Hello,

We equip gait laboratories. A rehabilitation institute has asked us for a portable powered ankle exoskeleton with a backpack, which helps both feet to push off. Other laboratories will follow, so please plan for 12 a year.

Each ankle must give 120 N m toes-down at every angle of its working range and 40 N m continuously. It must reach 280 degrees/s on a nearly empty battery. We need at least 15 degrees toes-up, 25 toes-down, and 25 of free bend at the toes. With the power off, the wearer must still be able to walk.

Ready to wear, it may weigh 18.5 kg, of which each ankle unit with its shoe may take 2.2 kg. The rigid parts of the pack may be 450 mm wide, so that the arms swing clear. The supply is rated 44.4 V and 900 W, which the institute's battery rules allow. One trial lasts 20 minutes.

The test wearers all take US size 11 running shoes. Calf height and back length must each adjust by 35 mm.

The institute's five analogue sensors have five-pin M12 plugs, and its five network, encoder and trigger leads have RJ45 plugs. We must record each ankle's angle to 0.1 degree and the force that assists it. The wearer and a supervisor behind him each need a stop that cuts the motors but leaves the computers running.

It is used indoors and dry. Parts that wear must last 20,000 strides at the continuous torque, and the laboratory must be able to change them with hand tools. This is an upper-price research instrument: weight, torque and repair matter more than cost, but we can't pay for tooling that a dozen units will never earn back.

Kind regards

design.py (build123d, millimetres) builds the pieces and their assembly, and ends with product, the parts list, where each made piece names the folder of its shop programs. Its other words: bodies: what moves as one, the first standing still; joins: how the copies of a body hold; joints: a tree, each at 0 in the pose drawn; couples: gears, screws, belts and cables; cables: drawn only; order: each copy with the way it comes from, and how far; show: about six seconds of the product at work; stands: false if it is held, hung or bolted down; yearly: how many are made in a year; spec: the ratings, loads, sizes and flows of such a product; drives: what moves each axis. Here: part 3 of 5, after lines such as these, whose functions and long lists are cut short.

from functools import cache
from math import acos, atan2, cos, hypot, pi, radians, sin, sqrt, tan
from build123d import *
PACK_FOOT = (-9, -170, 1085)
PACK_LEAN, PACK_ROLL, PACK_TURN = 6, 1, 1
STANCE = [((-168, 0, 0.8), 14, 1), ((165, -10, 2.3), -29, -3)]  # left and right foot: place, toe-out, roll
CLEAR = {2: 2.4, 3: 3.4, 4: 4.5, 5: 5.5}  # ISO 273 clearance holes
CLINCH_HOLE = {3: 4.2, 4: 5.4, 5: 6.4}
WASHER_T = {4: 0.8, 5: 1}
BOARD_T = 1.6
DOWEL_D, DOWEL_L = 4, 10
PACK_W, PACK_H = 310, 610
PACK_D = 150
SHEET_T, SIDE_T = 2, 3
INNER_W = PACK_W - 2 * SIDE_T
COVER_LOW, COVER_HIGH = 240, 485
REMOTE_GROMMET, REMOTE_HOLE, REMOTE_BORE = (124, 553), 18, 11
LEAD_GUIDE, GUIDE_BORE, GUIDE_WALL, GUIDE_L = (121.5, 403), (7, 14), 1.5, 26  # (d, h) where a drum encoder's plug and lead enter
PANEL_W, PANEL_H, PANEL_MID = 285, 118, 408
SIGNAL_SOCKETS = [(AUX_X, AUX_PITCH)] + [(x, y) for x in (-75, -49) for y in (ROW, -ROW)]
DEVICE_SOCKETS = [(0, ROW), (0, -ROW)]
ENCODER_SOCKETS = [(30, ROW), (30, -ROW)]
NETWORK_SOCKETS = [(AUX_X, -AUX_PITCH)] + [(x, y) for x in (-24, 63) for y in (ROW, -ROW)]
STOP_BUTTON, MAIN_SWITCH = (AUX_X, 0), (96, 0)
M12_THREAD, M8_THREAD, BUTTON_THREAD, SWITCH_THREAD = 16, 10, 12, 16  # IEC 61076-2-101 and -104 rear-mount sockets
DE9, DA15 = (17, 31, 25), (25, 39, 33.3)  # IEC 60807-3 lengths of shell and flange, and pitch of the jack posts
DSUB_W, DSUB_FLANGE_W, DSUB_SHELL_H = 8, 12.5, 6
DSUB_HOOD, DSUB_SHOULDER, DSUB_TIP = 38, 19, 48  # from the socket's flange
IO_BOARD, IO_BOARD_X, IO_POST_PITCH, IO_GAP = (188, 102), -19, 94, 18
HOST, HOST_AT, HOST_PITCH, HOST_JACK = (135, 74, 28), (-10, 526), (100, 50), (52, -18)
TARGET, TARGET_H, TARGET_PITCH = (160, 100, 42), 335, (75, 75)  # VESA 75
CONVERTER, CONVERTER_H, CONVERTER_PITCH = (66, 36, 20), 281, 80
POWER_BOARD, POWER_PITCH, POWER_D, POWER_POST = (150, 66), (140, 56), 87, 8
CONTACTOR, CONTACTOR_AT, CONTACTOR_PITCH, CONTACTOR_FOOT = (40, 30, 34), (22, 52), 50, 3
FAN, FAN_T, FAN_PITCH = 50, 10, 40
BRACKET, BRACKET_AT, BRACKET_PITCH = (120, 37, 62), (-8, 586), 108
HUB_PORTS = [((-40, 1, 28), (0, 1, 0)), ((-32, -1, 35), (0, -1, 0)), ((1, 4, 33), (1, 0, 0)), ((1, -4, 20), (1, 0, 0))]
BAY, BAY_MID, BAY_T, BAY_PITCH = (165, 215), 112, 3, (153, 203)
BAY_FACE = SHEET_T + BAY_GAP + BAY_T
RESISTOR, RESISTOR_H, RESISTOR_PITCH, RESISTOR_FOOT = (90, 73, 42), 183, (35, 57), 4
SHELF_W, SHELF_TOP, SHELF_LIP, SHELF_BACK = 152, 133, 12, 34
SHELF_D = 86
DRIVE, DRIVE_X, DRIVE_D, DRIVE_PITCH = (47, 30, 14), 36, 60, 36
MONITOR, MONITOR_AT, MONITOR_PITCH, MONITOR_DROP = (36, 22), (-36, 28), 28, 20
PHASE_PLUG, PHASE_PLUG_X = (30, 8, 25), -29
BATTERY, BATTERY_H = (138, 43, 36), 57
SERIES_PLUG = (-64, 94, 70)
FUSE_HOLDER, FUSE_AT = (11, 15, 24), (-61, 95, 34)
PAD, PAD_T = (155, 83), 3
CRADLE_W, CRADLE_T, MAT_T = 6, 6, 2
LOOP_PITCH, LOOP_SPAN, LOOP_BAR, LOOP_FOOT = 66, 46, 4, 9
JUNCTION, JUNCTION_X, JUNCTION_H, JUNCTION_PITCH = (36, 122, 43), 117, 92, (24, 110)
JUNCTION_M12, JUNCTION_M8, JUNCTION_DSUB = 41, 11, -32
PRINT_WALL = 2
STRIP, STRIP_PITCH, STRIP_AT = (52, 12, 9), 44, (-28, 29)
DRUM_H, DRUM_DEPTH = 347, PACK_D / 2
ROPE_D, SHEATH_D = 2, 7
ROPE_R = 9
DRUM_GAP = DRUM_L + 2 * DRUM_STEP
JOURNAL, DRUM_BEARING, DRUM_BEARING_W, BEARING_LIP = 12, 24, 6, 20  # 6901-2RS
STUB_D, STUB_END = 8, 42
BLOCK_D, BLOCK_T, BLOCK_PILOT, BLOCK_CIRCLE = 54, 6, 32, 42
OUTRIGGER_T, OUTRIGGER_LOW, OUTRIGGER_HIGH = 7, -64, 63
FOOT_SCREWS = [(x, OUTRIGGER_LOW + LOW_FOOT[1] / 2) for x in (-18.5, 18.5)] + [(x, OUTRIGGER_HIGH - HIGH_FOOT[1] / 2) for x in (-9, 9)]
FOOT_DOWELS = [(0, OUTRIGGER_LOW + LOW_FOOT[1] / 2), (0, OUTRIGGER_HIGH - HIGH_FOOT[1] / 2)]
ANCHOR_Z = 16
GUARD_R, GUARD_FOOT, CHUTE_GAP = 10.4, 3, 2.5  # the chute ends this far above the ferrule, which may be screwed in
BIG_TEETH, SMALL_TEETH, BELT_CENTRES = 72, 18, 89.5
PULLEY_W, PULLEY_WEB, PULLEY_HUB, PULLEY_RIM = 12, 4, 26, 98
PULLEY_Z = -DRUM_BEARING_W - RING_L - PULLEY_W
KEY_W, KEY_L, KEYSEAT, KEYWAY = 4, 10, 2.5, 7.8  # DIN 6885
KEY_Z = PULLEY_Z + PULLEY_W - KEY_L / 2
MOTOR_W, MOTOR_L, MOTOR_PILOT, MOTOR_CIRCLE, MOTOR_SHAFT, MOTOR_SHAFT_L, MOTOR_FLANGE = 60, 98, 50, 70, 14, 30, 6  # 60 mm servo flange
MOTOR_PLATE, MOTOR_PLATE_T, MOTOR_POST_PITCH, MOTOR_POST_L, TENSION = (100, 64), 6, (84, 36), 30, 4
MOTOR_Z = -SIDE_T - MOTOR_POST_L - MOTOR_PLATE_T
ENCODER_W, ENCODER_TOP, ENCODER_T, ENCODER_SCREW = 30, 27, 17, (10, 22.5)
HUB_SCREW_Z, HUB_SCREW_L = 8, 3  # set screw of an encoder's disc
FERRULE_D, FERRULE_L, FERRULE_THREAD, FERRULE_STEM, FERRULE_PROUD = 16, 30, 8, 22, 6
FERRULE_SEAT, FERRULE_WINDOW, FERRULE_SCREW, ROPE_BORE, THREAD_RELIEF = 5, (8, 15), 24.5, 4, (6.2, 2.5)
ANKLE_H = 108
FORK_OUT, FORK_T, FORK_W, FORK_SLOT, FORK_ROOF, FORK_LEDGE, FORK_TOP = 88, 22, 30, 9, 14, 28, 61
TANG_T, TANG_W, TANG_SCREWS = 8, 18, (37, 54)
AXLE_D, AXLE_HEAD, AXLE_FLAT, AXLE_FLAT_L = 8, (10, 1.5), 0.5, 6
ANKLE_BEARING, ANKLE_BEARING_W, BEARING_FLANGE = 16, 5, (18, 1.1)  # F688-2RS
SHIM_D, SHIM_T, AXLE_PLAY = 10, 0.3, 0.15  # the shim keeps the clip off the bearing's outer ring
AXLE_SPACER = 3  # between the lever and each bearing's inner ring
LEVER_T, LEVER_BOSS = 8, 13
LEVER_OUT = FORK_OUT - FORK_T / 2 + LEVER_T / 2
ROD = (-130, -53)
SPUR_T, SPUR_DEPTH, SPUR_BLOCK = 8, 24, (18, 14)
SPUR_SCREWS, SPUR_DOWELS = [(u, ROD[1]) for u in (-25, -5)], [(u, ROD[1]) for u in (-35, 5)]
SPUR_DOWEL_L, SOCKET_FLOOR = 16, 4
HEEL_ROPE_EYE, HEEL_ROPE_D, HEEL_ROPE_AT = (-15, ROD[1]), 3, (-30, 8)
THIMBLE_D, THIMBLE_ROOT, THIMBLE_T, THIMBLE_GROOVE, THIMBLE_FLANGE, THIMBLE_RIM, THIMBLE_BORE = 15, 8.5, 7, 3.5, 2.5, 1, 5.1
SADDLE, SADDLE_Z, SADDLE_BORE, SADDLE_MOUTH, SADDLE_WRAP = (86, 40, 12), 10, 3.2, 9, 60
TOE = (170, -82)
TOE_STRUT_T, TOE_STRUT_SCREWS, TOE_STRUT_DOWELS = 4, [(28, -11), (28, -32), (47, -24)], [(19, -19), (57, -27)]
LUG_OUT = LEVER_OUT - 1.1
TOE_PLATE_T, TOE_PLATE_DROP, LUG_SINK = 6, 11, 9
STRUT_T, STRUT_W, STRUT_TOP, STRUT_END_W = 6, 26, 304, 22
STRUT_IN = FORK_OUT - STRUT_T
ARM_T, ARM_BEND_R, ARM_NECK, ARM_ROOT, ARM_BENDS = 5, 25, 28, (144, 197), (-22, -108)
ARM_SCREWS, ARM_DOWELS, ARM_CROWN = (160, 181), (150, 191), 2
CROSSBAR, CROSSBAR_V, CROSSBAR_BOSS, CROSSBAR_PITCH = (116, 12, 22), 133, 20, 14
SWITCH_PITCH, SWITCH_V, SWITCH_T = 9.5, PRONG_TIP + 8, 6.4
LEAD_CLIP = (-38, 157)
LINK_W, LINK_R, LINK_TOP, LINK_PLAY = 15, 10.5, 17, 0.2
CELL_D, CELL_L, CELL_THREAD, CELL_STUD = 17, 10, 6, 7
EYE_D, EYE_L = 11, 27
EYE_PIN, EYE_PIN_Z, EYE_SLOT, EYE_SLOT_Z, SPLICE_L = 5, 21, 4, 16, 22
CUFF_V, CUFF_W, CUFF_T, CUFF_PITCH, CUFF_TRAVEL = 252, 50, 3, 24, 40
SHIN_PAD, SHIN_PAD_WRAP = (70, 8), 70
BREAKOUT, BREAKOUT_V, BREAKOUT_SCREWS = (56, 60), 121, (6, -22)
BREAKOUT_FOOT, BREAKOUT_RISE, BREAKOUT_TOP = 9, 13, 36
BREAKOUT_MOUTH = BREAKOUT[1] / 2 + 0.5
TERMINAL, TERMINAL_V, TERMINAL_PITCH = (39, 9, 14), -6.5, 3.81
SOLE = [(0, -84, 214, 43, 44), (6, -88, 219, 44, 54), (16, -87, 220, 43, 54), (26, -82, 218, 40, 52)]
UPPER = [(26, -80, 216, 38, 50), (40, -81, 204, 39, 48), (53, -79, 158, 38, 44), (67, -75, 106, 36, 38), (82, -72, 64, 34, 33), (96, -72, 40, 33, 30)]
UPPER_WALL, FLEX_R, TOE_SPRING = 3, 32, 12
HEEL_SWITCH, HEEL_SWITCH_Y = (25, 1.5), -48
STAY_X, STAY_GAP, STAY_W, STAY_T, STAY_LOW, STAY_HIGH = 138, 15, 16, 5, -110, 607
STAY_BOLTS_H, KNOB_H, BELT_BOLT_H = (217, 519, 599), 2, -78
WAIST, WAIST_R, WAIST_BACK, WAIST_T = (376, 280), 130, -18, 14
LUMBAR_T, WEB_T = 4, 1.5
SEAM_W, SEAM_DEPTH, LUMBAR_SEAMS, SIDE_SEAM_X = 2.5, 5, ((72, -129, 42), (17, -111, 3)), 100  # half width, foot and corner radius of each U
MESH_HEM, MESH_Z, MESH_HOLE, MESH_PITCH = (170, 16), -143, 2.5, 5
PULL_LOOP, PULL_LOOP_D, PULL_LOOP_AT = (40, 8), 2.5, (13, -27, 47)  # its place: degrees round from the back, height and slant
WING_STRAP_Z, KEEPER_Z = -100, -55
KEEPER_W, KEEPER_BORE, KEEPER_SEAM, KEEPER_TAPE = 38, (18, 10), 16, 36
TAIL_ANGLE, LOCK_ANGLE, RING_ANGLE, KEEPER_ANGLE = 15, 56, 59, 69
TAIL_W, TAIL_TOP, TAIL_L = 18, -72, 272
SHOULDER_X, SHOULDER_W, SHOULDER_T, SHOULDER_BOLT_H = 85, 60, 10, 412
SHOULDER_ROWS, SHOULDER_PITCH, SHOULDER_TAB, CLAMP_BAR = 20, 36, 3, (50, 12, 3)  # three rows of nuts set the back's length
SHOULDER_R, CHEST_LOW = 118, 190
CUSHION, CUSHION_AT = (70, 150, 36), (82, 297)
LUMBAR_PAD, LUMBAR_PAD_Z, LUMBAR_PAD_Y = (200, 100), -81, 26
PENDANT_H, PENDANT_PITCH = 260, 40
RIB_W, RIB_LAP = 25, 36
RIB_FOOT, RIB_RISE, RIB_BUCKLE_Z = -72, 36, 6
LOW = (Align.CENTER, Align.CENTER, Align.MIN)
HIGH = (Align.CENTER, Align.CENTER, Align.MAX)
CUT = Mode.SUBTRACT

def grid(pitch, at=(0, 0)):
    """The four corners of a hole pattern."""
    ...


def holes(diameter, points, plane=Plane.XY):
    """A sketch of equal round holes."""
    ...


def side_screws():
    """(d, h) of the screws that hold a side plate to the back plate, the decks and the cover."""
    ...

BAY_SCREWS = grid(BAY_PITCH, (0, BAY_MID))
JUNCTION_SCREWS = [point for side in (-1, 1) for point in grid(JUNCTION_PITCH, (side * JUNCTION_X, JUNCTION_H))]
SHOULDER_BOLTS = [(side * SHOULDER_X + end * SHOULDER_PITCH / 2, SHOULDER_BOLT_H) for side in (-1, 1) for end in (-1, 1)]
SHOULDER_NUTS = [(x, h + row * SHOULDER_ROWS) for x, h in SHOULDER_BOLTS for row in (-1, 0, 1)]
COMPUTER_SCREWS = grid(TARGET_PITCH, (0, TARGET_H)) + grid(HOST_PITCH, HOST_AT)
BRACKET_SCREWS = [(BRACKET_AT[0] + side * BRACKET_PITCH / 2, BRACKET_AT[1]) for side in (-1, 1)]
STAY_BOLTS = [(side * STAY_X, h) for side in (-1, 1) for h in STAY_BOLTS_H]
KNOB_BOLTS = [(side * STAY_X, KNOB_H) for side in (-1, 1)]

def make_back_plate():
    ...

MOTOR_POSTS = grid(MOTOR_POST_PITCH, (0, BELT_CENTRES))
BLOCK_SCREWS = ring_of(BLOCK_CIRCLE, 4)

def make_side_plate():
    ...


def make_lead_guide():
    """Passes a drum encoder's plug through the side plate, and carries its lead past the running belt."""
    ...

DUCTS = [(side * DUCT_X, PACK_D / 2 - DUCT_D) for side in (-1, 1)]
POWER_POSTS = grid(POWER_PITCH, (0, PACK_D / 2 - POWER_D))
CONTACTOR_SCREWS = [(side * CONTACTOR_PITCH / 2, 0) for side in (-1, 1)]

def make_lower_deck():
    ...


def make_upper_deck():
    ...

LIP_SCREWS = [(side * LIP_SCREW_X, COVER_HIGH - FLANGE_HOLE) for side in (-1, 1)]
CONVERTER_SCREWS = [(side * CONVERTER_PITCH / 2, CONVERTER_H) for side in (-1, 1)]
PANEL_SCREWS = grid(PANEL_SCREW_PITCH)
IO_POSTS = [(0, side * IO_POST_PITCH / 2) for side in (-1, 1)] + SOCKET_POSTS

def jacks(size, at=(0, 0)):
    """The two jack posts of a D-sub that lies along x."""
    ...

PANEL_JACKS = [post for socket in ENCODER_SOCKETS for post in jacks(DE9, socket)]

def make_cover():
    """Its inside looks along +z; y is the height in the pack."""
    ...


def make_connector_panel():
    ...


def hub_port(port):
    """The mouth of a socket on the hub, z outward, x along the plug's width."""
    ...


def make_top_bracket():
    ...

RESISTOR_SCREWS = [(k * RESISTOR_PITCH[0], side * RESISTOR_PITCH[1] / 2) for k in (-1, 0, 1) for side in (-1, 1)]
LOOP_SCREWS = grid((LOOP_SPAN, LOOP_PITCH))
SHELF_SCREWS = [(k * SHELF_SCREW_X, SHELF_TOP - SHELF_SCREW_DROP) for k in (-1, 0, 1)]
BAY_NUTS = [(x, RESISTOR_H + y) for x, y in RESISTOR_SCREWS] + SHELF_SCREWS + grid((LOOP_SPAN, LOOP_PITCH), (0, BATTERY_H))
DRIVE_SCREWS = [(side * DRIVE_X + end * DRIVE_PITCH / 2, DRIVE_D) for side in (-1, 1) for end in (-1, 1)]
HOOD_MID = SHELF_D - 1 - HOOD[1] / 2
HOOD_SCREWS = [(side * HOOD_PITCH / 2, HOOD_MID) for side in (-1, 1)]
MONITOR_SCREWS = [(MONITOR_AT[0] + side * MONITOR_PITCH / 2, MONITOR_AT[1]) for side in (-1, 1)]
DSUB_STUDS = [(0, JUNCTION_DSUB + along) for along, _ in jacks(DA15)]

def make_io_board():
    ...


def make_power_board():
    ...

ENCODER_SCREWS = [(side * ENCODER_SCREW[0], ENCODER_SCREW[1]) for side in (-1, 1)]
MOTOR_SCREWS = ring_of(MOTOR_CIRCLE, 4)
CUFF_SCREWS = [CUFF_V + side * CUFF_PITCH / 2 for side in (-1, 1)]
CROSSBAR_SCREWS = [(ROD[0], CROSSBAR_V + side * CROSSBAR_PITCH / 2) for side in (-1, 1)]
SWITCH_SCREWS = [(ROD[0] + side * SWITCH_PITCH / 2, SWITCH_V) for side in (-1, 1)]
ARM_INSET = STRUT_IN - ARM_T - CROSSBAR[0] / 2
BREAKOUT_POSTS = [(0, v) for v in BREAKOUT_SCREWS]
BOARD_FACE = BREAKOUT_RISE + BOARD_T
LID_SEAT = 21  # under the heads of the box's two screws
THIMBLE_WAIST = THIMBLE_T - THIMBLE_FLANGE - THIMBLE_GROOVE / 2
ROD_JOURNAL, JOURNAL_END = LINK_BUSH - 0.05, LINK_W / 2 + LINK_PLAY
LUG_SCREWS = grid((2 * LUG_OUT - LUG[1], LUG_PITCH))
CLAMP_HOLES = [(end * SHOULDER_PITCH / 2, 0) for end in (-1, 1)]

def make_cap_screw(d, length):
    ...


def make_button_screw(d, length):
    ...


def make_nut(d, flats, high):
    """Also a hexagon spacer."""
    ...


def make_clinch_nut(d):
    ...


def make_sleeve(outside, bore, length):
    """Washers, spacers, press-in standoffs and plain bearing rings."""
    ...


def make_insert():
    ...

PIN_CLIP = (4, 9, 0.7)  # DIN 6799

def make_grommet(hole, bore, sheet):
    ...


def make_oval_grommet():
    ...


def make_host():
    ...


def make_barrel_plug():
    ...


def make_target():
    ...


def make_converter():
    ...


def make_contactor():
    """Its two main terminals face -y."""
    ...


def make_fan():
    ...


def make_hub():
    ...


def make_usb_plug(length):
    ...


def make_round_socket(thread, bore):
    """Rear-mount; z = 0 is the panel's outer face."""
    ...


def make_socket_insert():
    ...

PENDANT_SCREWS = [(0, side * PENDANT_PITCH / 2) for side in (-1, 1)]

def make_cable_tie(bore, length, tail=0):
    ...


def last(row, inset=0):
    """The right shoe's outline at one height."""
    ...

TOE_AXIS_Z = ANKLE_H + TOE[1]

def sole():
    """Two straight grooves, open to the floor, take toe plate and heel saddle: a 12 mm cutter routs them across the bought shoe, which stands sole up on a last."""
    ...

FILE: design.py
@cache
def upper():
    with BuildPart() as part:
        loft([last(row) for row in UPPER])
        with BuildPart(mode=Mode.ADD):  # laces
            loft([last((z + 2.5, *rest), 0.5) for z, *rest in UPPER[1:]])
            with Locations((-3, 88, 70)):
                with GridLocations(0, 17, 1, 5):
                    bars = Box(34, 5, 50, mode=Mode.PRIVATE)
            add(bars, mode=Mode.INTERSECT)
        loft([last((z + (1 if z == UPPER[-1][0] else 0) * 4 - UPPER_WALL * (z < UPPER[-1][0]), *rest), UPPER_WALL) for z, *rest in UPPER], mode=CUT)
    return part.part


def shoe_part(whole, front, side):
    """The shoe flexes about the toe pin: it is drawn as the part before and the part behind that crease."""
    with BuildPart() as part:
        add(whole)
        with BuildSketch(Plane.YZ):
            with Locations((TOE[0], TOE_AXIS_Z)):
                Circle(FLEX_R)
                Rectangle(100, 200, align=(Align.MIN, Align.CENTER))
        extrude(amount=80, both=True, mode=Mode.INTERSECT if front else CUT)
        if side < 0:
            mirror(about=Plane.YZ, mode=Mode.REPLACE)
    return part.part


@cache
def make_sole(front, side):
    return shoe_part(sole(), front, side)


@cache
def make_upper(front, side):
    return shoe_part(upper(), front, side)


@cache
def make_heel_rope():
    """Runs through the heel saddle to an eye round each thimble, with 510 N at full torque. Each eye is a locked splice whose tail hangs out, drawn as a ring and a knot."""
    eye, ring = Vector(LEVER_OUT - LEVER_T - THIMBLE_WAIST, HEEL_ROPE_EYE[0], ANKLE_H + HEEL_ROPE_EYE[1]), (THIMBLE_ROOT + HEEL_ROPE_D) / 2
    down = (Vector(eye.X, *HEEL_ROPE_AT) - eye).normalized()
    mouth, throat = Vector(SADDLE[0] / 2 - 2.5, *HEEL_ROPE_AT), eye + down * (ring + 5)
    lock = throat + (mouth - throat).normalized() * 8
    tail = [lock + (2.2, 0.4, 0), lock + (28, 5, 0), lock + (47, 11, -21)]
    mirrored = lambda points: [Vector(-point.X, point.Y, point.Z) for point in points]
    half = [mouth, throat, eye + down * (ring + 0.5)]
    with BuildPart() as rope:
        with Locations(*[Plane(middle, z_dir=way) for middle, way in ((lock, throat - mouth), mirrored([lock, throat - mouth]))]):
            Cylinder(HEEL_ROPE_D, 8)
        for points, bend in ((mirrored(half[::-1]) + half, SADDLE_MOUTH + SADDLE_BORE / 2), (tail, 6), (mirrored(tail), 6)):
            with BuildLine(mode=Mode.PRIVATE) as path:
                FilletPolyline(*points, radius=bend)
            with BuildSketch(Plane(path.wire() @ 0, z_dir=path.wire() % 0)):
                Circle(HEEL_ROPE_D / 2 - 0.1)
            sweep(path=path.wire())
        with Locations(*[Plane(middle, x_dir=(0, 0, 1), z_dir=(1, 0, 0)) for middle in (eye, *mirrored([eye]))]):
            Torus(ring, HEEL_ROPE_D / 2)
    return rope.part


# ================================================================ bought harness
def waist(grow):
    """The hip belt's outline from above, so much outside its face."""
    with BuildSketch() as outline:
        with Locations((0, WAIST_BACK + WAIST[1] / 2)):
            RectangleRounded(WAIST[0] + 2 * grow, WAIST[1] + 2 * grow, WAIST_R + grow)
    return outline.sketch


def on_waist(side, angle, z, out=0):
    """A place on the belt's face, so many degrees round from the back: z outward, y up."""
    way = Vector(side * sin(radians(angle)), -cos(radians(angle)), 0)
    middle = Vector(side * (WAIST[0] / 2 - WAIST_R), WAIST_BACK + WAIST_R, z)
    return Plane(middle + way * (WAIST_R + out), x_dir=Vector(0, 0, 1).cross(way), z_dir=way).location

def waist_band(inside, outside, plane, outline, radius):
    """What an outline, seen from the side or from behind, cuts out of a band round the waist."""
    with BuildPart() as band:
        with BuildSketch():
            add(waist(outside))
            add(waist(inside), mode=CUT)
        extrude(amount=-200)
        with BuildSketch(plane) as view:
            Polygon(*outline, align=None)
            fillet(view.vertices(), radius)
        extrude(amount=WAIST[0] / 2 + 10 if plane == Plane.YZ else 60, both=True, mode=Mode.INTERSECT)
    return band.part


def lumbar_seams():
    """The stitched lines of the lumbar panel: two U's that are open at the top, and one down each side."""
    with BuildPart() as seams:
        with BuildSketch():
            add(waist(LUMBAR_T + 1))
            add(waist(LUMBAR_T - SEAM_DEPTH), mode=CUT)
        extrude(amount=-200)
        with BuildSketch(Plane.XZ):
            for half, foot, radius in LUMBAR_SEAMS:
                for grow, mode in ((SEAM_W / 2, Mode.ADD), (-SEAM_W / 2, CUT)):
                    RectangleRounded(2 * (half + grow), 2 * (grow - foot), radius + grow, mode=mode)
            with Locations((-SIDE_SEAM_X, 0), (SIDE_SEAM_X, 0)):
                Rectangle(SEAM_W, 2 * 75)
        extrude(amount=60, both=True, mode=Mode.INTERSECT)
    return seams.part


BELT_BOLT_Y = STAY_GAP - WEB_T


@cache
def make_hip_belt():
    wing = [(-40, -152), (30, -128), (120, -125), (250, -115), (250, -55), (120, -37), (25, -20), (-40, -27)]
    lumbar = [(-76, -138), (76, -138), (128, -27), (-128, -27)]
    web = lambda start, end, z, width: [(start, z - width / 2), (end, z - width / 2), (end, z + width / 2), (start, z + width / 2)]
    with BuildPart() as belt:
        add(waist_band(-WAIST_T, 0, Plane.YZ, wing, 20))
        add(waist_band(-2, LUMBAR_T, Plane.XZ, lumbar, 22))
        add(lumbar_seams(), mode=CUT)
        add(waist_band(-3, 0.5, Plane.XZ, web(-MESH_HEM[0] / 2, MESH_HEM[0] / 2, MESH_Z, MESH_HEM[1]), 6))  # the padding's mesh shows below the panel
        mesh = [(MESH_PITCH * (k + row / 2), MESH_Z + 2 - 4.5 * row) for row in (0, 1) for k in range(-15, 16 - row)]
        extrude(holes(MESH_HOLE, mesh, Plane.XZ.offset(1 - WAIST_BACK)), amount=-5, mode=CUT)
        with BuildSketch(on_waist(1, *PULL_LOOP_AT[:2], LUMBAR_T + 0.3) * Rot(0, 0, PULL_LOOP_AT[2]), mode=Mode.PRIVATE) as loop:  # of cord, at the top right
            SlotOverall(*PULL_LOOP)
        cord = loop.sketch.wire()
        with BuildSketch(Plane(cord @ 0, z_dir=cord % 0)):
            Circle(PULL_LOOP_D / 2)
        sweep(path=cord)
        for side in (-1, 1):  # stabiliser straps, from the pack's corners down to the buckles
            add(waist_band(-2, LUMBAR_T + 1, Plane.XZ, [(side * x, z) for x, z in ((105, -80), (146, -29), (158, -42), (105, -105))[::-side]], 1))
        add(waist_band(-2, WEB_T, Plane.YZ, web(-8, 130, WING_STRAP_Z, 25), 2))
        add(waist_band(-0.5, WEB_T, Plane.YZ, web(200, 290, -85, 45), 2))
        with Locations(*[(side * STAY_X, STAY_GAP + STAY_T / 2, STAY_LOW - 6) for side in (-1, 1)]):  # pockets for the stays
            Box(STAY_W + 2 * WEB_T, STAY_T + 2 * WEB_T, 92, align=LOW)
            with Locations((0, 0, 6)):
                Box(STAY_W, STAY_T, 120, align=LOW, mode=CUT)
        bolts = [(side * STAY_X, BELT_BOLT_H) for side in (-1, 1)]
        extrude(holes(CLEAR[5], bolts, Plane.XZ), amount=-STAY_GAP - STAY_T - 1, mode=CUT)
        extrude(holes(12, bolts, Plane.XZ), amount=-BELT_BOLT_Y, mode=CUT)
        for side in (-1, 1):  # patches that the tail straps and the ladder locks are sewn to
            with Locations(on_waist(side, TAIL_ANGLE, TAIL_TOP - 15, LUMBAR_T)):
                Box(TAIL_W, 30, 3, align=HIGH)
            with Locations(on_waist(side, LOCK_ANGLE, WING_STRAP_Z, WEB_T)):
                Box(30, 25, 3, align=HIGH)
    return belt.part


@cache
def make_keeper_flap():
    """Lies over sheath and signal cable. Its short end is sewn to the belt at the ring; its long end has hook tape and peels open, so no plug passes through."""
    wide, high = KEEPER_BORE
    with BuildPart() as flap:
        with BuildSketch(Plane.XZ):
            with Locations((0, -WAIST_R)):
                Circle(WAIST_R + WEB_T)
            with Locations((-KEEPER_SEAM, 0)):
                Rectangle(KEEPER_SEAM + KEEPER_TAPE, 2 * high, align=(Align.MIN, Align.CENTER), mode=Mode.INTERSECT)
            RectangleRounded(wide + 2 * WEB_T, 2 * (high + WEB_T), high / 2 + WEB_T)
            RectangleRounded(wide, 2 * high, high / 2, mode=CUT)
            with Locations((0, -WAIST_R)):
                Circle(WAIST_R, mode=CUT)
        extrude(amount=KEEPER_W / 2, both=True)
    return flap.part


@cache
def make_lumbar_pad():
    """Inside the belt, it keeps the wearer's spine off the back plate's lower edge."""
    with BuildPart() as pad:
        with BuildSketch(Plane.XY.offset(LUMBAR_PAD_Z)):
            add(waist(-WAIST_T))
            with Locations((0, LUMBAR_PAD_Y)):
                Rectangle(LUMBAR_PAD[0], 2 * LUMBAR_PAD_Y, align=(Align.CENTER, Align.MAX), mode=Mode.INTERSECT)
        extrude(amount=LUMBAR_PAD[1] / 2, both=True)
        fillet(pad.edges().group_by(Axis.Y)[-1], 10)
    return pad.part


@cache
def make_keeper_ring():
    with BuildPart() as ring:
        with BuildSketch():
            RectangleRounded(12, 44, 4)
            RectangleRounded(8, 40, 2, mode=CUT)
        extrude(amount=2)
    return ring.part


@cache
def make_tail_strap():
    """Hangs from the belt, its spare length rolled up."""
    with BuildPart() as strap:
        Box(TAIL_W, TAIL_L, WEB_T, align=(Align.CENTER, Align.MAX, Align.MIN))
        with Locations(Pos(0, -TAIL_L, 5) * Rot(0, 90, 0)):
            Cylinder(7, TAIL_W + 2)
    return strap.part


@cache
def make_ladder_lock(width):
    """Lies on its strap (z = 0), which runs along y."""
    with BuildPart() as lock:
        with BuildSketch():
            RectangleRounded(width + 8, 34, 4)
            with GridLocations(0, 9.5, 1, 3):
                RectangleRounded(width + 1, 5.5, 1, mode=CUT)
        extrude(amount=5)
    return lock.part


@cache
def make_side_buckle(width):
    with BuildPart() as buckle:
        with BuildSketch():
            RectangleRounded(width + 8, width + 28, 5)
            with Locations((-width / 2 - 8, 2), (width / 2 + 8, 2)):
                Circle(8, mode=CUT)
            with GridLocations(0, width + 18, 1, 2):
                RectangleRounded(width + 1, 3.5, 1, mode=CUT)
            with GridLocations(width / 2 - 1, 0, 2, 1), Locations((0, 5)):  # between the prongs
                SlotOverall(18, 3, rotation=90, mode=CUT)
        extrude(amount=8)
        with Locations((0, -8, 8)):
            Box(width + 8, 1, 2, mode=CUT)
    return buckle.part


CHEST_Y = 2 * SHOULDER_R + 12


@cache
def make_shoulder_strap():
    """Clamped to the back plate by its tab, padded over the shoulder and down the chest."""
    crown = SHOULDER_BOLT_H + 45
    with BuildPart() as strap:
        with BuildSketch(Plane.YZ):
            with BuildLine():
                outer = Spline((1.5, SHOULDER_BOLT_H + 14), (SHOULDER_R - 10, crown), (CHEST_Y, 300), tangents=((0.7, 1), (0, -1)))
                inner = Spline((SHOULDER_TAB, SHOULDER_BOLT_H + 9), (SHOULDER_R - 10, crown - SHOULDER_T), (CHEST_Y - SHOULDER_T, 300), tangents=((1, 0.8), (0, -1)))
                Polyline(outer @ 1, (CHEST_Y, CHEST_LOW), (CHEST_Y - SHOULDER_T, CHEST_LOW), inner @ 1)
                Polyline(inner @ 0, (SHOULDER_TAB, SHOULDER_BOLT_H - 14), (0, SHOULDER_BOLT_H - 14), (0, SHOULDER_BOLT_H + 12), outer @ 0)
            make_face()
        extrude(amount=SHOULDER_W / 2, both=True)
        extrude(holes(CLEAR[5], [(x, SHOULDER_BOLT_H) for x, _ in CLAMP_HOLES], Plane.XZ), amount=-SHOULDER_TAB - 1, mode=CUT)
        extrude(holes(CLEAR[3], [(x, PENDANT_H + z) for x, z in PENDANT_SCREWS], Plane.XZ), amount=-CHEST_Y, mode=CUT)
    return strap.part


@cache
def make_rib_strap(side):
    """Draws a shoulder strap down to the hip belt, with a quarter twist between its two seams."""
    top, bottom = Vector(SHOULDER_X, CHEST_Y + WEB_T / 2, CHEST_LOW), Vector((WAIST[0] + WEB_T) / 2, WAIST_BACK + WAIST[1] / 2, RIB_RISE)
    with BuildPart() as strap:
        for k in range(7):
            with BuildSketch(Plane(top + (bottom - top) * (k / 6))):
                Rectangle(RIB_W, WEB_T, rotation=-15 * k)
        loft(ruled=True)
        with Locations(top):
            Box(RIB_W, WEB_T, RIB_LAP, align=LOW)
        with Locations(bottom):
            Box(WEB_T, RIB_W, RIB_RISE - RIB_FOOT, align=HIGH)
        if side < 0:
            mirror(about=Plane.YZ, mode=Mode.REPLACE)
    return strap.part


@cache
def make_cushion():
    with BuildPart() as cushion:
        Box(*CUSHION, align=LOW)
        fillet(cushion.edges().filter_by(Axis.Z), 16)
        fillet(cushion.edges().group_by(Axis.Z)[-1], 8)
    return cushion.part


# ================================================================ where each copy stands; those of the left side come first
SIDES = (-1, 1)
FLIP = Rot(180, 0, 0)
WORN = Pos(*PACK_FOOT) * Rot(0, 0, PACK_TURN) * Rot(-PACK_LEAN, PACK_ROLL, 0)
PACK = WORN * Plane.XZ.location  # (x, h, d)
PANEL = PACK * Pos(0, PANEL_MID, PACK_D + SHEET_T)
LOWER_DECK = WORN * Pos(0, -PACK_D / 2, COVER_LOW)
UPPER_DECK = WORN * Pos(0, -PACK_D / 2, COVER_HIGH) * Rot(0, 180, 0)
TOP = PACK * Pos(*BRACKET_AT, SHEET_T)
SHELF = PACK * Pos(0, SHELF_TOP, BAY_FACE) * Rot(90, 0, 0)
JUNCTIONS = [PACK * Pos(side * JUNCTION_X, JUNCTION_H, SHEET_T) for side in SIDES]
LID_FACE = JUNCTION[2] + SHEET_T
FLOORS = [Pos(*place) * Rot(0, 0, turn) * Rot(0, roll, 0) for place, turn, roll in STANCE]
LEGS = [floor * Pos(0, 0, ANKLE_H) * Plane.YZ.location for floor in FLOORS]  # (u, v, w)


def at(frames, points=((0, 0),), z=0, turn=Location()):
    """Places at points (x, y) and height z of one frame or of several."""
    return [frame * Pos(*point, z) * turn for frame in (frames if isinstance(frames, list) else [frames]) for point in points]


def aimed(frames, point, way, across):
    """Places whose z looks along way."""
    return at(frames, turn=Plane(point, x_dir=across, z_dir=way).location)


def on_sides(points, out=0, turn=Location()):
    """Places at (d, h) on both side plates' outer faces, z outward."""
    return [PACK * Pos(side * (PACK_W / 2 + out), h, d) * Rot(0, 90 * side, 0) * turn for side in SIDES for d, h in points]


def on_legs(points, w, turn=Location(), outer=False):
    """Places at (u, v) on both sides of each leg, or only on its outer side, z away from the leg."""
    return [leg * Pos(u, v, side * w) * Rot(0, 90 - 90 * side, 0) * turn for leg, out in zip(LEGS, SIDES) for side in ((out,) if outer else SIDES) for u, v in points]


def beside_legs(inside, thickness):
    """A flat piece on both sides of each leg."""
    return [leg * Pos(0, 0, w) for leg in LEGS for w in (-inside - thickness, inside)]


DRUMS = on_sides([(DRUM_DEPTH, DRUM_H)])
MOTORS = at(DRUMS, [(0, BELT_CENTRES)], MOTOR_Z)
FORKS = on_legs([(0, 0)], FORK_OUT)
OUTER_FORKS, INNER_FORKS = FORKS[::3], FORKS[1:3]
BEARING_SEATS = [fork * face for fork in FORKS for face in (Location(), Pos(0, 0, -FORK_T) * FLIP)]
BREAKOUTS = at(OUTER_FORKS, [(0, BREAKOUT_V)])
BREAKOUT_MOUTHS = aimed(BREAKOUTS, (0, BREAKOUT_MOUTH, BOARD_FACE + DSUB_FLANGE_W / 2), (0, 1, 0), (1, 0, 0))
CROSSBARS = at(FLOORS, [(0, ROD[0])], ANKLE_H + CROSSBAR_V)
PACK_ANCHORS = aimed(DRUMS, (-ROPE_R, OUTRIGGER_LOW, ANCHOR_Z), (0, -1, 0), (1, 0, 0))
LEG_ANCHORS = at(CROSSBARS, z=CROSSBAR[2] / 2, turn=Rot(0, 0, 90))
CELLS = [aimed(leg, (ROD[0], ROD[1] + LINK_TOP, 0), (0, 1, 0), (0, 0, out))[0] for leg, out in zip(LEGS, SIDES)]
CUFFS = at(FLOORS, z=ANKLE_H + CUFF_V)
SHINS = [CUFFS[0] * Rot(0, 0, 90), CUFFS[1] * Rot(0, 0, 90) * FLIP]
TOE_PLATES = at(FLOORS, [(0, TOE[0])], TOE_AXIS_Z - TOE_PLATE_DROP - TOE_PLATE_T)
STRIPS = [aimed(box, (-side * JUNCTION[0] / 2, *STRIP_AT), (-side, 0, 0), (0, 1, 0))[0] for box, side in zip(JUNCTIONS, SIDES)]
JUNCTION_MOUTHS = at(JUNCTIONS, [(0, JUNCTION_DSUB)], LID_FACE + 1, Rot(0, 0, 90))
HUB_MOUTHS = [TOP * hub_port(port) for port in HUB_PORTS]
ENCODER_MOUTHS = at(PANEL, ENCODER_SOCKETS, -SHEET_T)
CONTACTOR_SEAT = LOWER_DECK * Pos(*CONTACTOR_AT, SHEET_T)
BATTERY_SEAT = PACK * Pos(0, BATTERY_H, BAY_FACE + PAD_T)
EYES = at(CELLS, z=CELL_L, turn=Rot(0, 0, 90))
EYE_PINS = aimed(EYES, (EYE_D / 2, 0, EYE_PIN_Z), (1, 0, 0), (0, 0, 1))
ARM_SLOPE = ARM_INSET / (ARM_BENDS[0] - ARM_BENDS[1])
LEAD_CLIPS = [aimed(leg, (*LEAD_CLIP, out * (STRUT_IN + ARM_SLOPE * (LEAD_CLIP[0] - ARM_BENDS[0]))), (-ARM_SLOPE, 0, out), (1, 0, out * ARM_SLOPE))[0] for leg, out in zip(LEGS, SIDES)]
CABLE_TAG = aimed(PACK, (122, 586, 36), (1, -0.4, 0), (0, 0, -1))[0]
TAILS = [WORN * on_waist(side, TAIL_ANGLE, TAIL_TOP, LUMBAR_T) for side in SIDES]
PENDANT = aimed(WORN, (SHOULDER_X, CHEST_Y, PENDANT_H), (0, 1, 0), (-1, 0, 0))[0]
CALF_TIES = [Plane((-150, -158, 392), x_dir=(0.8, 0, 0.5), z_dir=(0.5, 0.2, -0.8)).location, Plane((95, -151, 394), x_dir=(0, 0.8, 0.3), z_dir=(-0.4, 0.3, -0.8)).location]
HANK_TIE = PACK * Pos(5, 651, 30) * Rot(0, 0, -14) * Rot(0, 90, 0)
BACK_SCREWS, DECK_SCREWS, COVER_SCREWS = side_screws()
ROUND_SOCKETS = SIGNAL_SOCKETS + DEVICE_SOCKETS
FLANGE_IN = -SIDE_T - SHEET_T

AT = {
    # chassis
    "Back plate": [PACK],
    "Side plate": [aimed(PACK, (x, 0, 0), (-1, 0, 0), (0, 0, 1))[0] for x in (-INNER_W / 2, PACK_W / 2)],
    "Lower deck": [LOWER_DECK],
    "Upper deck": [UPPER_DECK],
    "Cover": at(PACK, z=PACK_D, turn=Rot(0, 180, 0)),
    "Back plate nut": on_sides(BACK_SCREWS, FLANGE_IN, FLIP) + at(PACK, BAY_SCREWS + JUNCTION_SCREWS, 0, FLIP),
    "Deck nut": sorted(on_sides(DECK_SCREWS, FLANGE_IN, FLIP), key=lambda place: place.position.Z),
    "Cover nut": on_sides(COVER_SCREWS, FLANGE_IN, FLIP),
    "Lip nut": at(PACK, LIP_SCREWS, PACK_D - 2 * SHEET_T, FLIP),
    "Panel nut": at(PANEL, PANEL_SCREWS, -2 * SHEET_T, FLIP),
    "Side screw": on_sides(BACK_SCREWS),
    "Deck screw": on_sides(DECK_SCREWS),
    "Cover screw": on_sides(COVER_SCREWS),
    "Lip screw": at(PACK, LIP_SCREWS, PACK_D),
    "Deck grommet": at(LOWER_DECK, DUCTS) + at(UPPER_DECK, DUCTS[:1]),
    "Remote grommet": at(PACK, [REMOTE_GROMMET]),
    "Lead guide": on_sides([LEAD_GUIDE]),
    # computers and power parts
    "Host computer": at(PACK, [HOST_AT], SHEET_T),
    "Host plug": at(PACK * Pos(*HOST_AT), [HOST_JACK], SHEET_T + HOST[2]),
    "Real-time computer": at(PACK, [(0, TARGET_H)], SHEET_T),
    "Computer screw": at(PACK, COMPUTER_SCREWS, 0, FLIP),
    "Top bracket": [TOP],
    "Hub": [TOP],
    "Bracket insert": at(PACK, BRACKET_SCREWS, SHEET_T, FLIP),
    "Bracket screw": at(PACK, BRACKET_SCREWS, 0, FLIP),
    "USB plug": HUB_MOUTHS[:2],
    "USB adapter": HUB_MOUTHS[2:3],
    "Radio stick": HUB_MOUTHS[3:],
    "Hank tie": at(HANK_TIE, z=-7),
    "Cable tag": at(CABLE_TAG, z=-5),
    "Power board": at(LOWER_DECK, [(0, PACK_D / 2 - POWER_D)], POWER_POST),
    "Power standoff": at(LOWER_DECK, POWER_POSTS),
    "Power board screw": at(LOWER_DECK, POWER_POSTS, POWER_POST + BOARD_T),
    "Contactor": [CONTACTOR_SEAT],
    "Contactor nut": at(CONTACTOR_SEAT, CONTACTOR_SCREWS, -SHEET_T, FLIP),
    "Contactor screw": at(CONTACTOR_SEAT, CONTACTOR_SCREWS, CONTACTOR_FOOT),
    "Converter": at(PACK, [(0, CONVERTER_H)], PACK_D - SHEET_T, FLIP),
    "Converter screw": at(PACK, CONVERTER_SCREWS, PACK_D),
    "Converter nut": at(PACK, CONVERTER_SCREWS, PACK_D - 2 * SHEET_T, FLIP),
    "Fan": at(UPPER_DECK, z=SHEET_T),
    "Fan screw": at(UPPER_DECK, grid((FAN_PITCH, FAN_PITCH)), 0, FLIP),
    "Fan nut": at(UPPER_DECK, grid((FAN_PITCH, FAN_PITCH)), SHEET_T + FAN_T),
    # connector panel
    "Connector panel": at(PANEL, z=-SHEET_T),
    "Panel screw": at(PANEL, PANEL_SCREWS),
    "IO board": at(PANEL, z=-SHEET_T - IO_GAP - BOARD_T),
    "IO post": at(PANEL, IO_POSTS, -SHEET_T - IO_GAP),
    "IO screw": at(PANEL, IO_POSTS, -SHEET_T - IO_GAP - BOARD_T, FLIP) + at(PANEL, IO_POSTS),
    "Signal socket": at(PANEL, SIGNAL_SOCKETS),
    "Signal insert": at(PANEL, SIGNAL_SOCKETS),
    "Device socket": at(PANEL, DEVICE_SOCKETS),
    "Socket nut": at(PANEL, ROUND_SOCKETS + [MAIN_SWITCH]),
    "Device plug": at(PANEL, DEVICE_SOCKETS),
    "Encoder socket": ENCODER_MOUTHS,
    "Panel jack post": at(PANEL, PANEL_JACKS),
    "Encoder plug": ENCODER_MOUTHS,
    "Encoder thumbscrew": at(ENCODER_MOUTHS, jacks(DE9), DSUB_SHOULDER),
    "Network socket": at(PANEL, NETWORK_SOCKETS),
    "Stop button": at(PANEL, [STOP_BUTTON]),
    "Button nut": at(PANEL, [STOP_BUTTON]),
    "Main switch": at(PANEL, [MAIN_SWITCH]),
    "Switch knob": at(PANEL, [MAIN_SWITCH]),
    # open bay
    "Bay plate": at(PACK, [(0, BAY_MID)], BAY_FACE - BAY_T),
    "Bay spacer": at(PACK, BAY_SCREWS, SHEET_T),
    "Bay screw": at(PACK, BAY_SCREWS, BAY_FACE),
    "Bay nut": at(PACK, BAY_NUTS, BAY_FACE - BAY_T, FLIP),
    "Braking resistor": at(PACK, [(0, RESISTOR_H)], BAY_FACE),
    "Resistor screw": at(PACK * Pos(0, RESISTOR_H), RESISTOR_SCREWS, BAY_FACE + RESISTOR_FOOT),
    "Drive shelf": [SHELF],
    "Shelf screw": at(PACK, SHELF_SCREWS, BAY_FACE + SHEET_T),
    "Servo drive": at(SHELF, [(side * DRIVE_X, DRIVE_D) for side in SIDES], 0, FLIP),
    "Drive screw": at(SHELF, DRIVE_SCREWS, SHEET_T),
    "Drive hood": at(SHELF, [(0, HOOD_MID)], 0, FLIP),
    "Hood insert": at(SHELF, HOOD_SCREWS),
    "Hood screw": at(SHELF, HOOD_SCREWS, SHEET_T),
    "Phase plug": at(SHELF, [(PHASE_PLUG_X, SHELF_D - 1 - PHASE_PLUG[1] / 2)], -6 - PHASE_PLUG[2] / 2, FLIP),
    "Cell monitor": at(SHELF, [MONITOR_AT], SHEET_T + MONITOR_DROP),
    "Monitor post": at(SHELF, MONITOR_SCREWS, SHEET_T),
    "Monitor screw": at(SHELF, MONITOR_SCREWS, 0, FLIP) + at(SHELF, MONITOR_SCREWS, SHEET_T + MONITOR_DROP + BOARD_T),
    "Battery pad": at(PACK, [(0, BATTERY_H)], BAY_FACE),
    "Battery cradle": [BATTERY_SEAT],
    "Footman loop": at(PACK, [(0, BATTERY_H + side * LOOP_PITCH / 2) for side in SIDES], BAY_FACE),
    "Loop screw": at(PACK * Pos(0, BATTERY_H), LOOP_SCREWS, BAY_FACE + 3),
    "Battery": [BATTERY_SEAT * Pos(0, 0, k * (BATTERY[2] + MAT_T)) for k in range(2)],
    "Battery mat": at(BATTERY_SEAT, z=BATTERY[2]),
    "Cinch strap": aimed(PACK, (0, BATTERY_H, BAY_FACE), (1, 0, 0), (0, 1, 0)),
    "Battery plug": aimed(PACK, (-70, 150, 45), (2, 0, -1), (0, 1, 0)),
    "Series plug": aimed(PACK, SERIES_PLUG, (0, 1, 0), (1, 0, 0)),
    "Main fuse": aimed(PACK, FUSE_AT, (0, 1, 0), (1, 0, 0)),
    "Bus plug": aimed(PACK, (50, 172, 90), (cos(radians(36)), -sin(radians(36)), 0), (sin(radians(36)), cos(radians(36)), 0)),
    "Brake plug": aimed(PACK, (-17, 212, 90), (0.5, sqrt(0.75), 0), (sqrt(0.75), -0.5, 0)),
    "Logic plug": aimed(PACK, (2, 155, 75), (1, 0, 0), (0, 0.5, sqrt(0.75))),
    "Junction box": JUNCTIONS,
    "Junction lid": at(JUNCTIONS, z=JUNCTION[2]),
    "Junction washer": at(JUNCTIONS, grid(JUNCTION_PITCH), LID_FACE),
    "Junction screw": at(JUNCTIONS, grid(JUNCTION_PITCH), LID_FACE + WASHER_T[4]),
    "Junction socket": at(JUNCTIONS, [(0, JUNCTION_M12)], LID_FACE),
    "Junction nut": at(JUNCTIONS, [(0, JUNCTION_M12)], LID_FACE),
    "Angled plug": at(JUNCTIONS, [(0, JUNCTION_M12)], LID_FACE),
    "Small socket": at(JUNCTIONS, [(0, JUNCTION_M8)], LID_FACE),
    "Small socket nut": at(JUNCTIONS, [(0, JUNCTION_M8)], LID_FACE),
    "Small plug": at(JUNCTIONS, [(0, JUNCTION_M8)], LID_FACE),
    "Leg socket": JUNCTION_MOUTHS,
    "Lid jack post": at(JUNCTION_MOUTHS, jacks(DA15)),
    "Leg socket nut": at(JUNCTIONS, DSUB_STUDS, JUNCTION[2], FLIP),
    "Pack plug": JUNCTION_MOUTHS,
    "Pack thumbscrew": at(JUNCTION_MOUTHS, jacks(DA15), DSUB_SHOULDER),
    "Terminal strip": STRIPS,
    "Strip screw": at(STRIPS, [(end * STRIP_PITCH / 2, 0) for end in SIDES], 3),
    # actuators
    "Bearing block": at(DRUMS, z=-SIDE_T - BLOCK_T),
    "Block screw": at(DRUMS, BLOCK_SCREWS[2:]),
    "Rope guard": DRUMS,
    "Guard screw": at(DRUMS, BLOCK_SCREWS[:2], GUARD_FOOT),
    "Block bearing race": at(DRUMS, z=-DRUM_BEARING_W),
    "Block bearing ring": at(DRUMS, z=-DRUM_BEARING_W),
    "Outrigger bearing race": at(DRUMS, z=DRUM_GAP),
    "Outrigger bearing ring": at(DRUMS, z=DRUM_GAP),
    "Drum shaft": DRUMS,
    "Rope coil": DRUMS,
    "Outrigger": DRUMS,
    "Outrigger dowel": at(DRUMS, FOOT_DOWELS, -SIDE_T),
    "Outrigger screw": at(DRUMS, FOOT_SCREWS, -SIDE_T, FLIP),
    "Pulley ring": at(DRUMS, z=PULLEY_Z + PULLEY_W),
    "Key": aimed(DRUMS, (JOURNAL / 2 - KEYSEAT, 0, KEY_Z), (1, 0, 0), (0, 0, 1)),
    "Drum pulley": at(DRUMS, z=PULLEY_Z),
    "Pulley washer": at(DRUMS, z=PULLEY_Z, turn=FLIP),
    "Pulley screw": at(DRUMS, z=PULLEY_Z - 1.2, turn=FLIP),
    "Belt": at(DRUMS, z=PULLEY_Z + PULLEY_W / 2),
    "Motor case": MOTORS,
    "Motor rotor": MOTORS,
    "Motor plate": MOTORS,
    "Motor screw": at(MOTORS, MOTOR_SCREWS, -MOTOR_FLANGE, FLIP),
    "Motor pulley": at(MOTORS, z=PULLEY_Z - MOTOR_Z),
    "Pulley set screw": aimed(MOTORS, (-MOTOR_SHAFT / 2 - 5, 0, PULLEY_Z - MOTOR_Z - 4), (-1, 0, 0), (0, 1, 0)),
    "Motor post": at(DRUMS, MOTOR_POSTS, -SIDE_T - MOTOR_POST_L),
    "Post screw": at(DRUMS, MOTOR_POSTS),
    "Tension washer": at(DRUMS, MOTOR_POSTS, MOTOR_Z, FLIP),
    "Tension screw": at(DRUMS, MOTOR_POSTS, MOTOR_Z - WASHER_T[5], FLIP),
    "Drum encoder": at(DRUMS, z=DRUM_GAP + OUTRIGGER_T),
    "Drum encoder disc": at(DRUMS, z=DRUM_GAP + OUTRIGGER_T),
    "Drum disc screw": aimed(DRUMS, (0, -STUB_D / 2 - HUB_SCREW_L, DRUM_GAP + OUTRIGGER_T + HUB_SCREW_Z), (0, -1, 0), (1, 0, 0)),
    "Drum encoder screw": at(DRUMS, ENCODER_SCREWS, DRUM_GAP + OUTRIGGER_T + ENCODER_T),
    "Pack ferrule": at(PACK_ANCHORS, z=FERRULE_PROUD),
    "Pack ferrule nut": PACK_ANCHORS,
    "Pack ferrule screw": aimed(PACK_ANCHORS, (SHEATH_D / 2 + 5, 0, FERRULE_PROUD + FERRULE_SCREW), (1, 0, 0), (0, 1, 0)),
    "Pack boot": at(PACK_ANCHORS, z=FERRULE_PROUD + FERRULE_L),
    # harness
    "Stay": at(PACK, [(side * STAY_X, 0) for side in SIDES], -STAY_GAP - STAY_T),
    "Stay spacer": at(PACK, STAY_BOLTS + KNOB_BOLTS, 0, FLIP),
    "Stay bolt": at(PACK, STAY_BOLTS, -STAY_GAP - STAY_T, FLIP),
    "Stay nut": at(PACK, STAY_BOLTS, SHEET_T),
    "Knob bolt": at(PACK, KNOB_BOLTS, -STAY_GAP - STAY_T, FLIP),
    "Frame knob": at(PACK, KNOB_BOLTS, SHEET_T),
    "Hip belt": [WORN],
    "Lumbar pad": [WORN],
    "Belt washer": at(PACK, [(side * STAY_X, BELT_BOLT_H) for side in SIDES], -BELT_BOLT_Y),
    "Belt bolt": at(PACK, [(side * STAY_X, BELT_BOLT_H) for side in SIDES], WASHER_T[5] - BELT_BOLT_Y),
    "Tail strap": TAILS,
    "Tail buckle": at(TAILS, [(0, -39)], WEB_T),
    "Tail lock": at(TAILS, [(0, -81)], WEB_T),
    "Belt lock": [WORN * on_waist(side, LOCK_ANGLE, WING_STRAP_Z, WEB_T) * Rot(0, 0, 90) for side in SIDES],
    "Keeper ring": [WORN * on_waist(side, RING_ANGLE, KEEPER_Z) for side in SIDES],
    "Keeper flap": [WORN * on_waist(side, KEEPER_ANGLE, KEEPER_Z) * Rot(0, 0, 90 - 90 * side) for side in SIDES],
    "Waist buckle": aimed(WORN, (0, WAIST_BACK + WAIST[1] + WEB_T, -85), (0, 1, 0), (0, 0, 1)),
    "Shoulder strap": at(WORN, [(side * SHOULDER_X, 0) for side in SIDES]),
    "Shoulder nut": at(PACK, SHOULDER_NUTS, SHEET_T),
    "Clamp bar": at(PACK, [(side * SHOULDER_X, SHOULDER_BOLT_H) for side in SIDES], -SHOULDER_TAB, FLIP),
    "Shoulder bolt": at(PACK, SHOULDER_BOLTS, -SHOULDER_TAB - CLAMP_BAR[2], FLIP),
    "Left rib strap": [WORN],
    "Right rib strap": [WORN],
    "Rib lock": [aimed(WORN, (side * SHOULDER_X, CHEST_Y + WEB_T, CHEST_LOW + RIB_LAP / 2), (0, 1, 0), (-1, 0, 0))[0] for side in SIDES],
    "Rib buckle": [aimed(WORN, (side * (WAIST[0] / 2 + WEB_T), WAIST_BACK + WAIST[1] / 2, RIB_BUCKLE_Z), (side, 0, 0), (0, side, 0))[0] for side in SIDES],
    "Cushion": at(PACK, [(side * CUSHION_AT[0], CUSHION_AT[1]) for side in SIDES], 0, FLIP),
    "Stop pendant": [PENDANT],
    "Pendant screw": at(PENDANT, PENDANT_SCREWS, -SHOULDER_T, FLIP),
    # shank frames
    "Fork": FORKS,
    "Ankle bearing race": BEARING_SEATS,
    "Ankle bearing ring": at(BEARING_SEATS, z=BEARING_FLANGE[1] - ANKLE_BEARING_W),

    "Strut": beside_legs(STRUT_IN, STRUT_T),
    "Tang screw": on_legs([(0, v) for v in TANG_SCREWS], FORK_OUT),
    "Left arm": at(LEGS, z=-STRUT_IN),
    "Right arm": at(LEGS, z=STRUT_IN),
    "Arm dowel": on_legs([(0, v) for v in ARM_DOWELS], STRUT_IN - ARM_T + 0.5),
    "Arm washer": on_legs([(0, v) for v in ARM_SCREWS], FORK_OUT),
    "Arm screw": on_legs([(0, v) for v in ARM_SCREWS], FORK_OUT + WASHER_T[5]),
    "Crossbar": CROSSBARS,
    "Crossbar dowel": on_legs([(ROD[0], CROSSBAR_V)], (CROSSBAR[0] - DOWEL_L) / 2),
    "Crossbar screw": on_legs(CROSSBAR_SCREWS, CROSSBAR[0] / 2 + ARM_T),
    "Leg ferrule": at(LEG_ANCHORS, z=FERRULE_PROUD),
    "Leg ferrule nut": LEG_ANCHORS,
    "Leg ferrule screw": aimed(LEG_ANCHORS, (SHEATH_D / 2 + 5, 0, FERRULE_PROUD + FERRULE_SCREW), (1, 0, 0), (0, 1, 0)),
    "Leg boot": at(LEG_ANCHORS, z=FERRULE_PROUD + FERRULE_L),
    "Limit switch": [leg * Pos(ROD[0], SWITCH_V, out * (CROSSBAR[0] / 2 + ARM_T + SWITCH_T / 2) - SWITCH_T / 2) for leg, out in zip(LEGS, SIDES)],
    "Switch screw": on_legs(SWITCH_SCREWS, CROSSBAR[0] / 2 + ARM_T + SWITCH_T, outer=True),
    "Lead clip": LEAD_CLIPS,
    "Ankle encoder": OUTER_FORKS,
    "Encoder cover": at(OUTER_FORKS, z=ENCODER_T + PRINT_WALL),
    "Ankle encoder screw": at(OUTER_FORKS, ENCODER_SCREWS, ENCODER_T + PRINT_WALL),
    "Breakout base": BREAKOUTS,
    "Breakout board": at(BREAKOUTS, z=BREAKOUT_RISE),
    "Breakout socket": BREAKOUT_MOUTHS,
    "Breakout jack post": at(BREAKOUT_MOUTHS, jacks(DA15)),
    "Terminal block": [box * Rot(0, 0, turn) * Pos(BREAKOUT[0] / 2 - 4, TERMINAL_V * cos(radians(turn)), BOARD_FACE) for box in BREAKOUTS for turn in (0, 180)],
    "Breakout lid": BREAKOUTS,
    "Breakout screw": at(BREAKOUTS, BREAKOUT_POSTS, LID_SEAT),
    "Leg plug": BREAKOUT_MOUTHS,
    "Leg thumbscrew": at(BREAKOUT_MOUTHS, jacks(DA15), DSUB_SHOULDER),
    "Calf strap": at(CUFFS, turn=Rot(0, 0, -90)),
    "Shin strap": SHINS,
    "Shin flap": SHINS,
    "Shin yoke": SHINS,
    "Shin pad": at(CUFFS, z=(SHIN_PAD[0] - CUFF_W) / 2, turn=Rot(0, 0, 90)),
    "Nut plate": on_legs([(0, CUFF_V)], STRUT_IN, FLIP),
    "Cuff washer": on_legs([(0, v) for v in CUFF_SCREWS], FORK_OUT + 2 * CUFF_T),
    "Cuff screw": on_legs([(0, v) for v in CUFF_SCREWS], FORK_OUT + 2 * CUFF_T + WASHER_T[4]),
    "Calf tie": at(CALF_TIES, z=-9),
    # foot frames
    "Lever": beside_legs(LEVER_OUT - LEVER_T, LEVER_T),
    "Encoder axle": [OUTER_FORKS[0] * Rot(0, 0, 180), OUTER_FORKS[1]],
    "Inner axle": [INNER_FORKS[0], INNER_FORKS[1] * Rot(0, 0, 180)],
    "Axle spacer": at(BEARING_SEATS, z=BEARING_FLANGE[1] - ANKLE_BEARING_W - AXLE_SPACER),
    "Axle shim": at(FORKS, z=BEARING_FLANGE[1]),
    "Axle clip": at(FORKS, z=BEARING_FLANGE[1] + SHIM_T),
    "Axle set screw": [aimed(leg, (AXLE_FLAT - AXLE_D / 2 - 8, 0, side * (FORK_OUT - FORK_T / 2)), (-1, 0, 0), (0, 1, 0))[0] for leg in LEGS for side in SIDES],
    "Ankle encoder disc": OUTER_FORKS,
    "Ankle disc screw": aimed(OUTER_FORKS, (0, -AXLE_D / 2 - HUB_SCREW_L, HUB_SCREW_Z), (0, -1, 0), (1, 0, 0)),
    "Heel spur": [leg * Pos(0, ROD[1], side * LEVER_OUT) * Rot(90 - 90 * side, 0, 0) * Pos(0, -ROD[1]) for leg in LEGS for side in SIDES],
    "Spur dowel": on_legs(SPUR_DOWELS, LEVER_OUT + SPUR_T - SPUR_DOWEL_L),
    "Spur screw": on_legs(SPUR_SCREWS, LEVER_OUT + SPUR_T),
    "Heel rod": at(LEGS, [ROD]),
    "Rod collar": on_legs([ROD], JOURNAL_END),
    "Rod washer": on_legs([ROD], LEVER_OUT + SPUR_T),
    "Rod screw": on_legs([ROD], LEVER_OUT + SPUR_T + WASHER_T[5]),
    "Rope link": at(LEGS, [ROD]),
    "Link bush": at(LEGS, [ROD], -LINK_W / 2),
    "Load cell": CELLS,
    "Rope eye": EYES,
    "Rope splice": at(EYES, z=EYE_PIN_Z),
    "Clevis pin": EYE_PINS,
    "Pin clip": at(EYE_PINS, z=-EYE_D - 0.1 - PIN_CLIP[2]),
    "Toe strut": beside_legs(LEVER_OUT, TOE_STRUT_T),
    "Toe strut dowel": on_legs(TOE_STRUT_DOWELS, LEVER_OUT + TOE_STRUT_T - DOWEL_L),
    "Toe strut screw": on_legs(TOE_STRUT_SCREWS, LEVER_OUT + TOE_STRUT_T),
    "Toe bush": on_legs([TOE], LEVER_OUT, FLIP),
    "Toe pin": on_legs([TOE], LUG_OUT),
    "Toe lug": on_legs([TOE], LUG_OUT),
    "Toe plate": TOE_PLATES,
    "Lug screw": at(TOE_PLATES, LUG_SCREWS, 0, FLIP),
    "Heel saddle": at(FLOORS, [(0, HEEL_ROPE_AT[0])], SADDLE_Z),
    "Heel tread": at(FLOORS, [(0, HEEL_ROPE_AT[0])], SADDLE_Z - SADDLE[2] / 2),
    "Toe tread": TOE_PLATES,
    "Rope thimble": on_legs([HEEL_ROPE_EYE], LEVER_OUT - LEVER_T, FLIP),
    "Thimble screw": on_legs([HEEL_ROPE_EYE], LEVER_OUT - LEVER_T - THIMBLE_T, FLIP),
    "Heel rope": FLOORS,
    "Heel switch": at(FLOORS, [(0, HEEL_SWITCH_Y)], SOLE[-1][0] - HEEL_SWITCH[1]),
    "Left sole": FLOORS[:1], "Left toe sole": FLOORS[:1], "Left upper": FLOORS[:1], "Left toe cap": FLOORS[:1],
    "Right sole": FLOORS[1:], "Right toe sole": FLOORS[1:], "Right upper": FLOORS[1:], "Right toe cap": FLOORS[1:],
}

if __name__ == "__main__":
    assembly = Compound(children=[
        *[place * make_back_plate() for place in AT["Back plate"]],  # Back plate
        *[place * make_side_plate() for place in AT["Side plate"]],  # Side plate
        *[place * make_lower_deck() for place in AT["Lower deck"]],  # Lower deck
        *[place * make_upper_deck() for place in AT["Upper deck"]],  # Upper deck
        *[place * make_cover() for place in AT["Cover"]],  # Cover
        *[place * make_clinch_nut(4) for place in AT["Back plate nut"]],  # Back plate nut
        *[place * make_clinch_nut(4) for place in AT["Deck nut"]],  # Deck nut
        *[place * make_clinch_nut(4) for place in AT["Cover nut"]],  # Cover nut
        *[place * make_clinch_nut(3) for place in AT["Lip nut"]],  # Lip nut
        *[place * make_clinch_nut(5) for place in AT["Panel nut"]],  # Panel nut
        *[place * make_cap_screw(4, 8) for place in AT["Side screw"]],  # Side screw
        *[place * make_cap_screw(4, 8) for place in AT["Deck screw"]],  # Deck screw
        *[place * make_cap_screw(4, 8) for place in AT["Cover screw"]],  # Cover screw
        *[place * make_button_screw(3, 6) for place in AT["Lip screw"]],  # Lip screw
        *[place * make_oval_grommet() for place in AT["Deck grommet"]],  # Deck grommet
        *[place * make_grommet(REMOTE_HOLE, REMOTE_BORE, SHEET_T) for place in AT["Remote grommet"]],  # Remote grommet
        *[place * make_lead_guide() for place in AT["Lead guide"]],  # Lead guide
        *[place * make_host() for place in AT["Host computer"]],  # Host computer
        *[place * make_barrel_plug() for place in AT["Host plug"]],  # Host plug
        *[place * make_target() for place in AT["Real-time computer"]],  # Real-time computer
        *[place * make_button_screw(4, 8) for place in AT["Computer screw"]],  # Computer screw
        *[place * make_top_bracket() for place in AT["Top bracket"]],  # Top bracket
        *[place * make_hub() for place in AT["Hub"]],  # Hub
        *[place * make_insert() for place in AT["Bracket insert"]],  # Bracket insert
        *[place * make_button_screw(3, 6) for place in AT["Bracket screw"]],  # Bracket screw
        *[place * make_usb_plug(24) for place in AT["USB plug"]],  # USB plug
        *[place * make_usb_plug(44) for place in AT["USB adapter"]],  # USB adapter
        *[place * make_usb_plug(68) for place in AT["Radio stick"]],  # Radio stick
        *[place * make_cable_tie(12, 14) for place in AT["Hank tie"]],  # Hank tie
        *[place * make_cable_tie(4.5, 10, 26) for place in AT["Cable tag"]],  # Cable tag
        *[place * make_power_board() for place in AT["Power board"]],  # Power board
        *[place * make_sleeve(CLINCH_HOLE[3], 3, POWER_POST) for place in AT["Power standoff"]],  # Power standoff
        *[place * make_button_screw(3, 6) for place in AT["Power board screw"]],  # Power board screw
        *[place * make_contactor() for place in AT["Contactor"]],  # Contactor
        *[place * make_clinch_nut(4) for place in AT["Contactor nut"]],  # Contactor nut
        *[place * make_button_screw(4, 8) for place in AT["Contactor screw"]],  # Contactor screw
        *[place * make_converter() for place in AT["Converter"]],  # Converter
        *[place * make_button_screw(4, 10) for place in AT["Converter screw"]],  # Converter screw
        *[place * make_nut(4, 7, 3.2) for place in AT["Converter nut"]],  # Converter nut
        *[place * make_fan() for place in AT["Fan"]],  # Fan
        *[place * make_button_screw(3, 16) for place in AT["Fan screw"]],  # Fan screw
        *[place * make_nut(3, 5.5, 2.4) for place in AT["Fan nut"]],  # Fan nut
        *[place * make_connector_panel() for place in AT["Connector panel"]],  # Connector panel
        *[place * make_button_screw(5, 8) for place in AT["Panel screw"]],  # Panel screw
        *[place * make_io_board() for place in AT["IO board"]],  # IO board
        *[place * make_nut(3, 5.5, IO_GAP) for place in AT["IO post"]],  # IO post
        *[place * make_button_screw(3, 8) for place in AT["IO screw"]],  # IO screw
        *[place * make_round_socket(M12_THREAD, 12) for place in AT["Signal socket"]],  # Signal socket
        *[place * make_socket_insert() for place in AT["Signal insert"]],  # Signal insert
        *[place * make_round_socket(M12_THREAD, 12) for place in AT["Device socket"]],  # Device socket
        *[place * make_nut(M12_THREAD, 19, 3) for place in AT["Socket nut"]],  # Socket nut
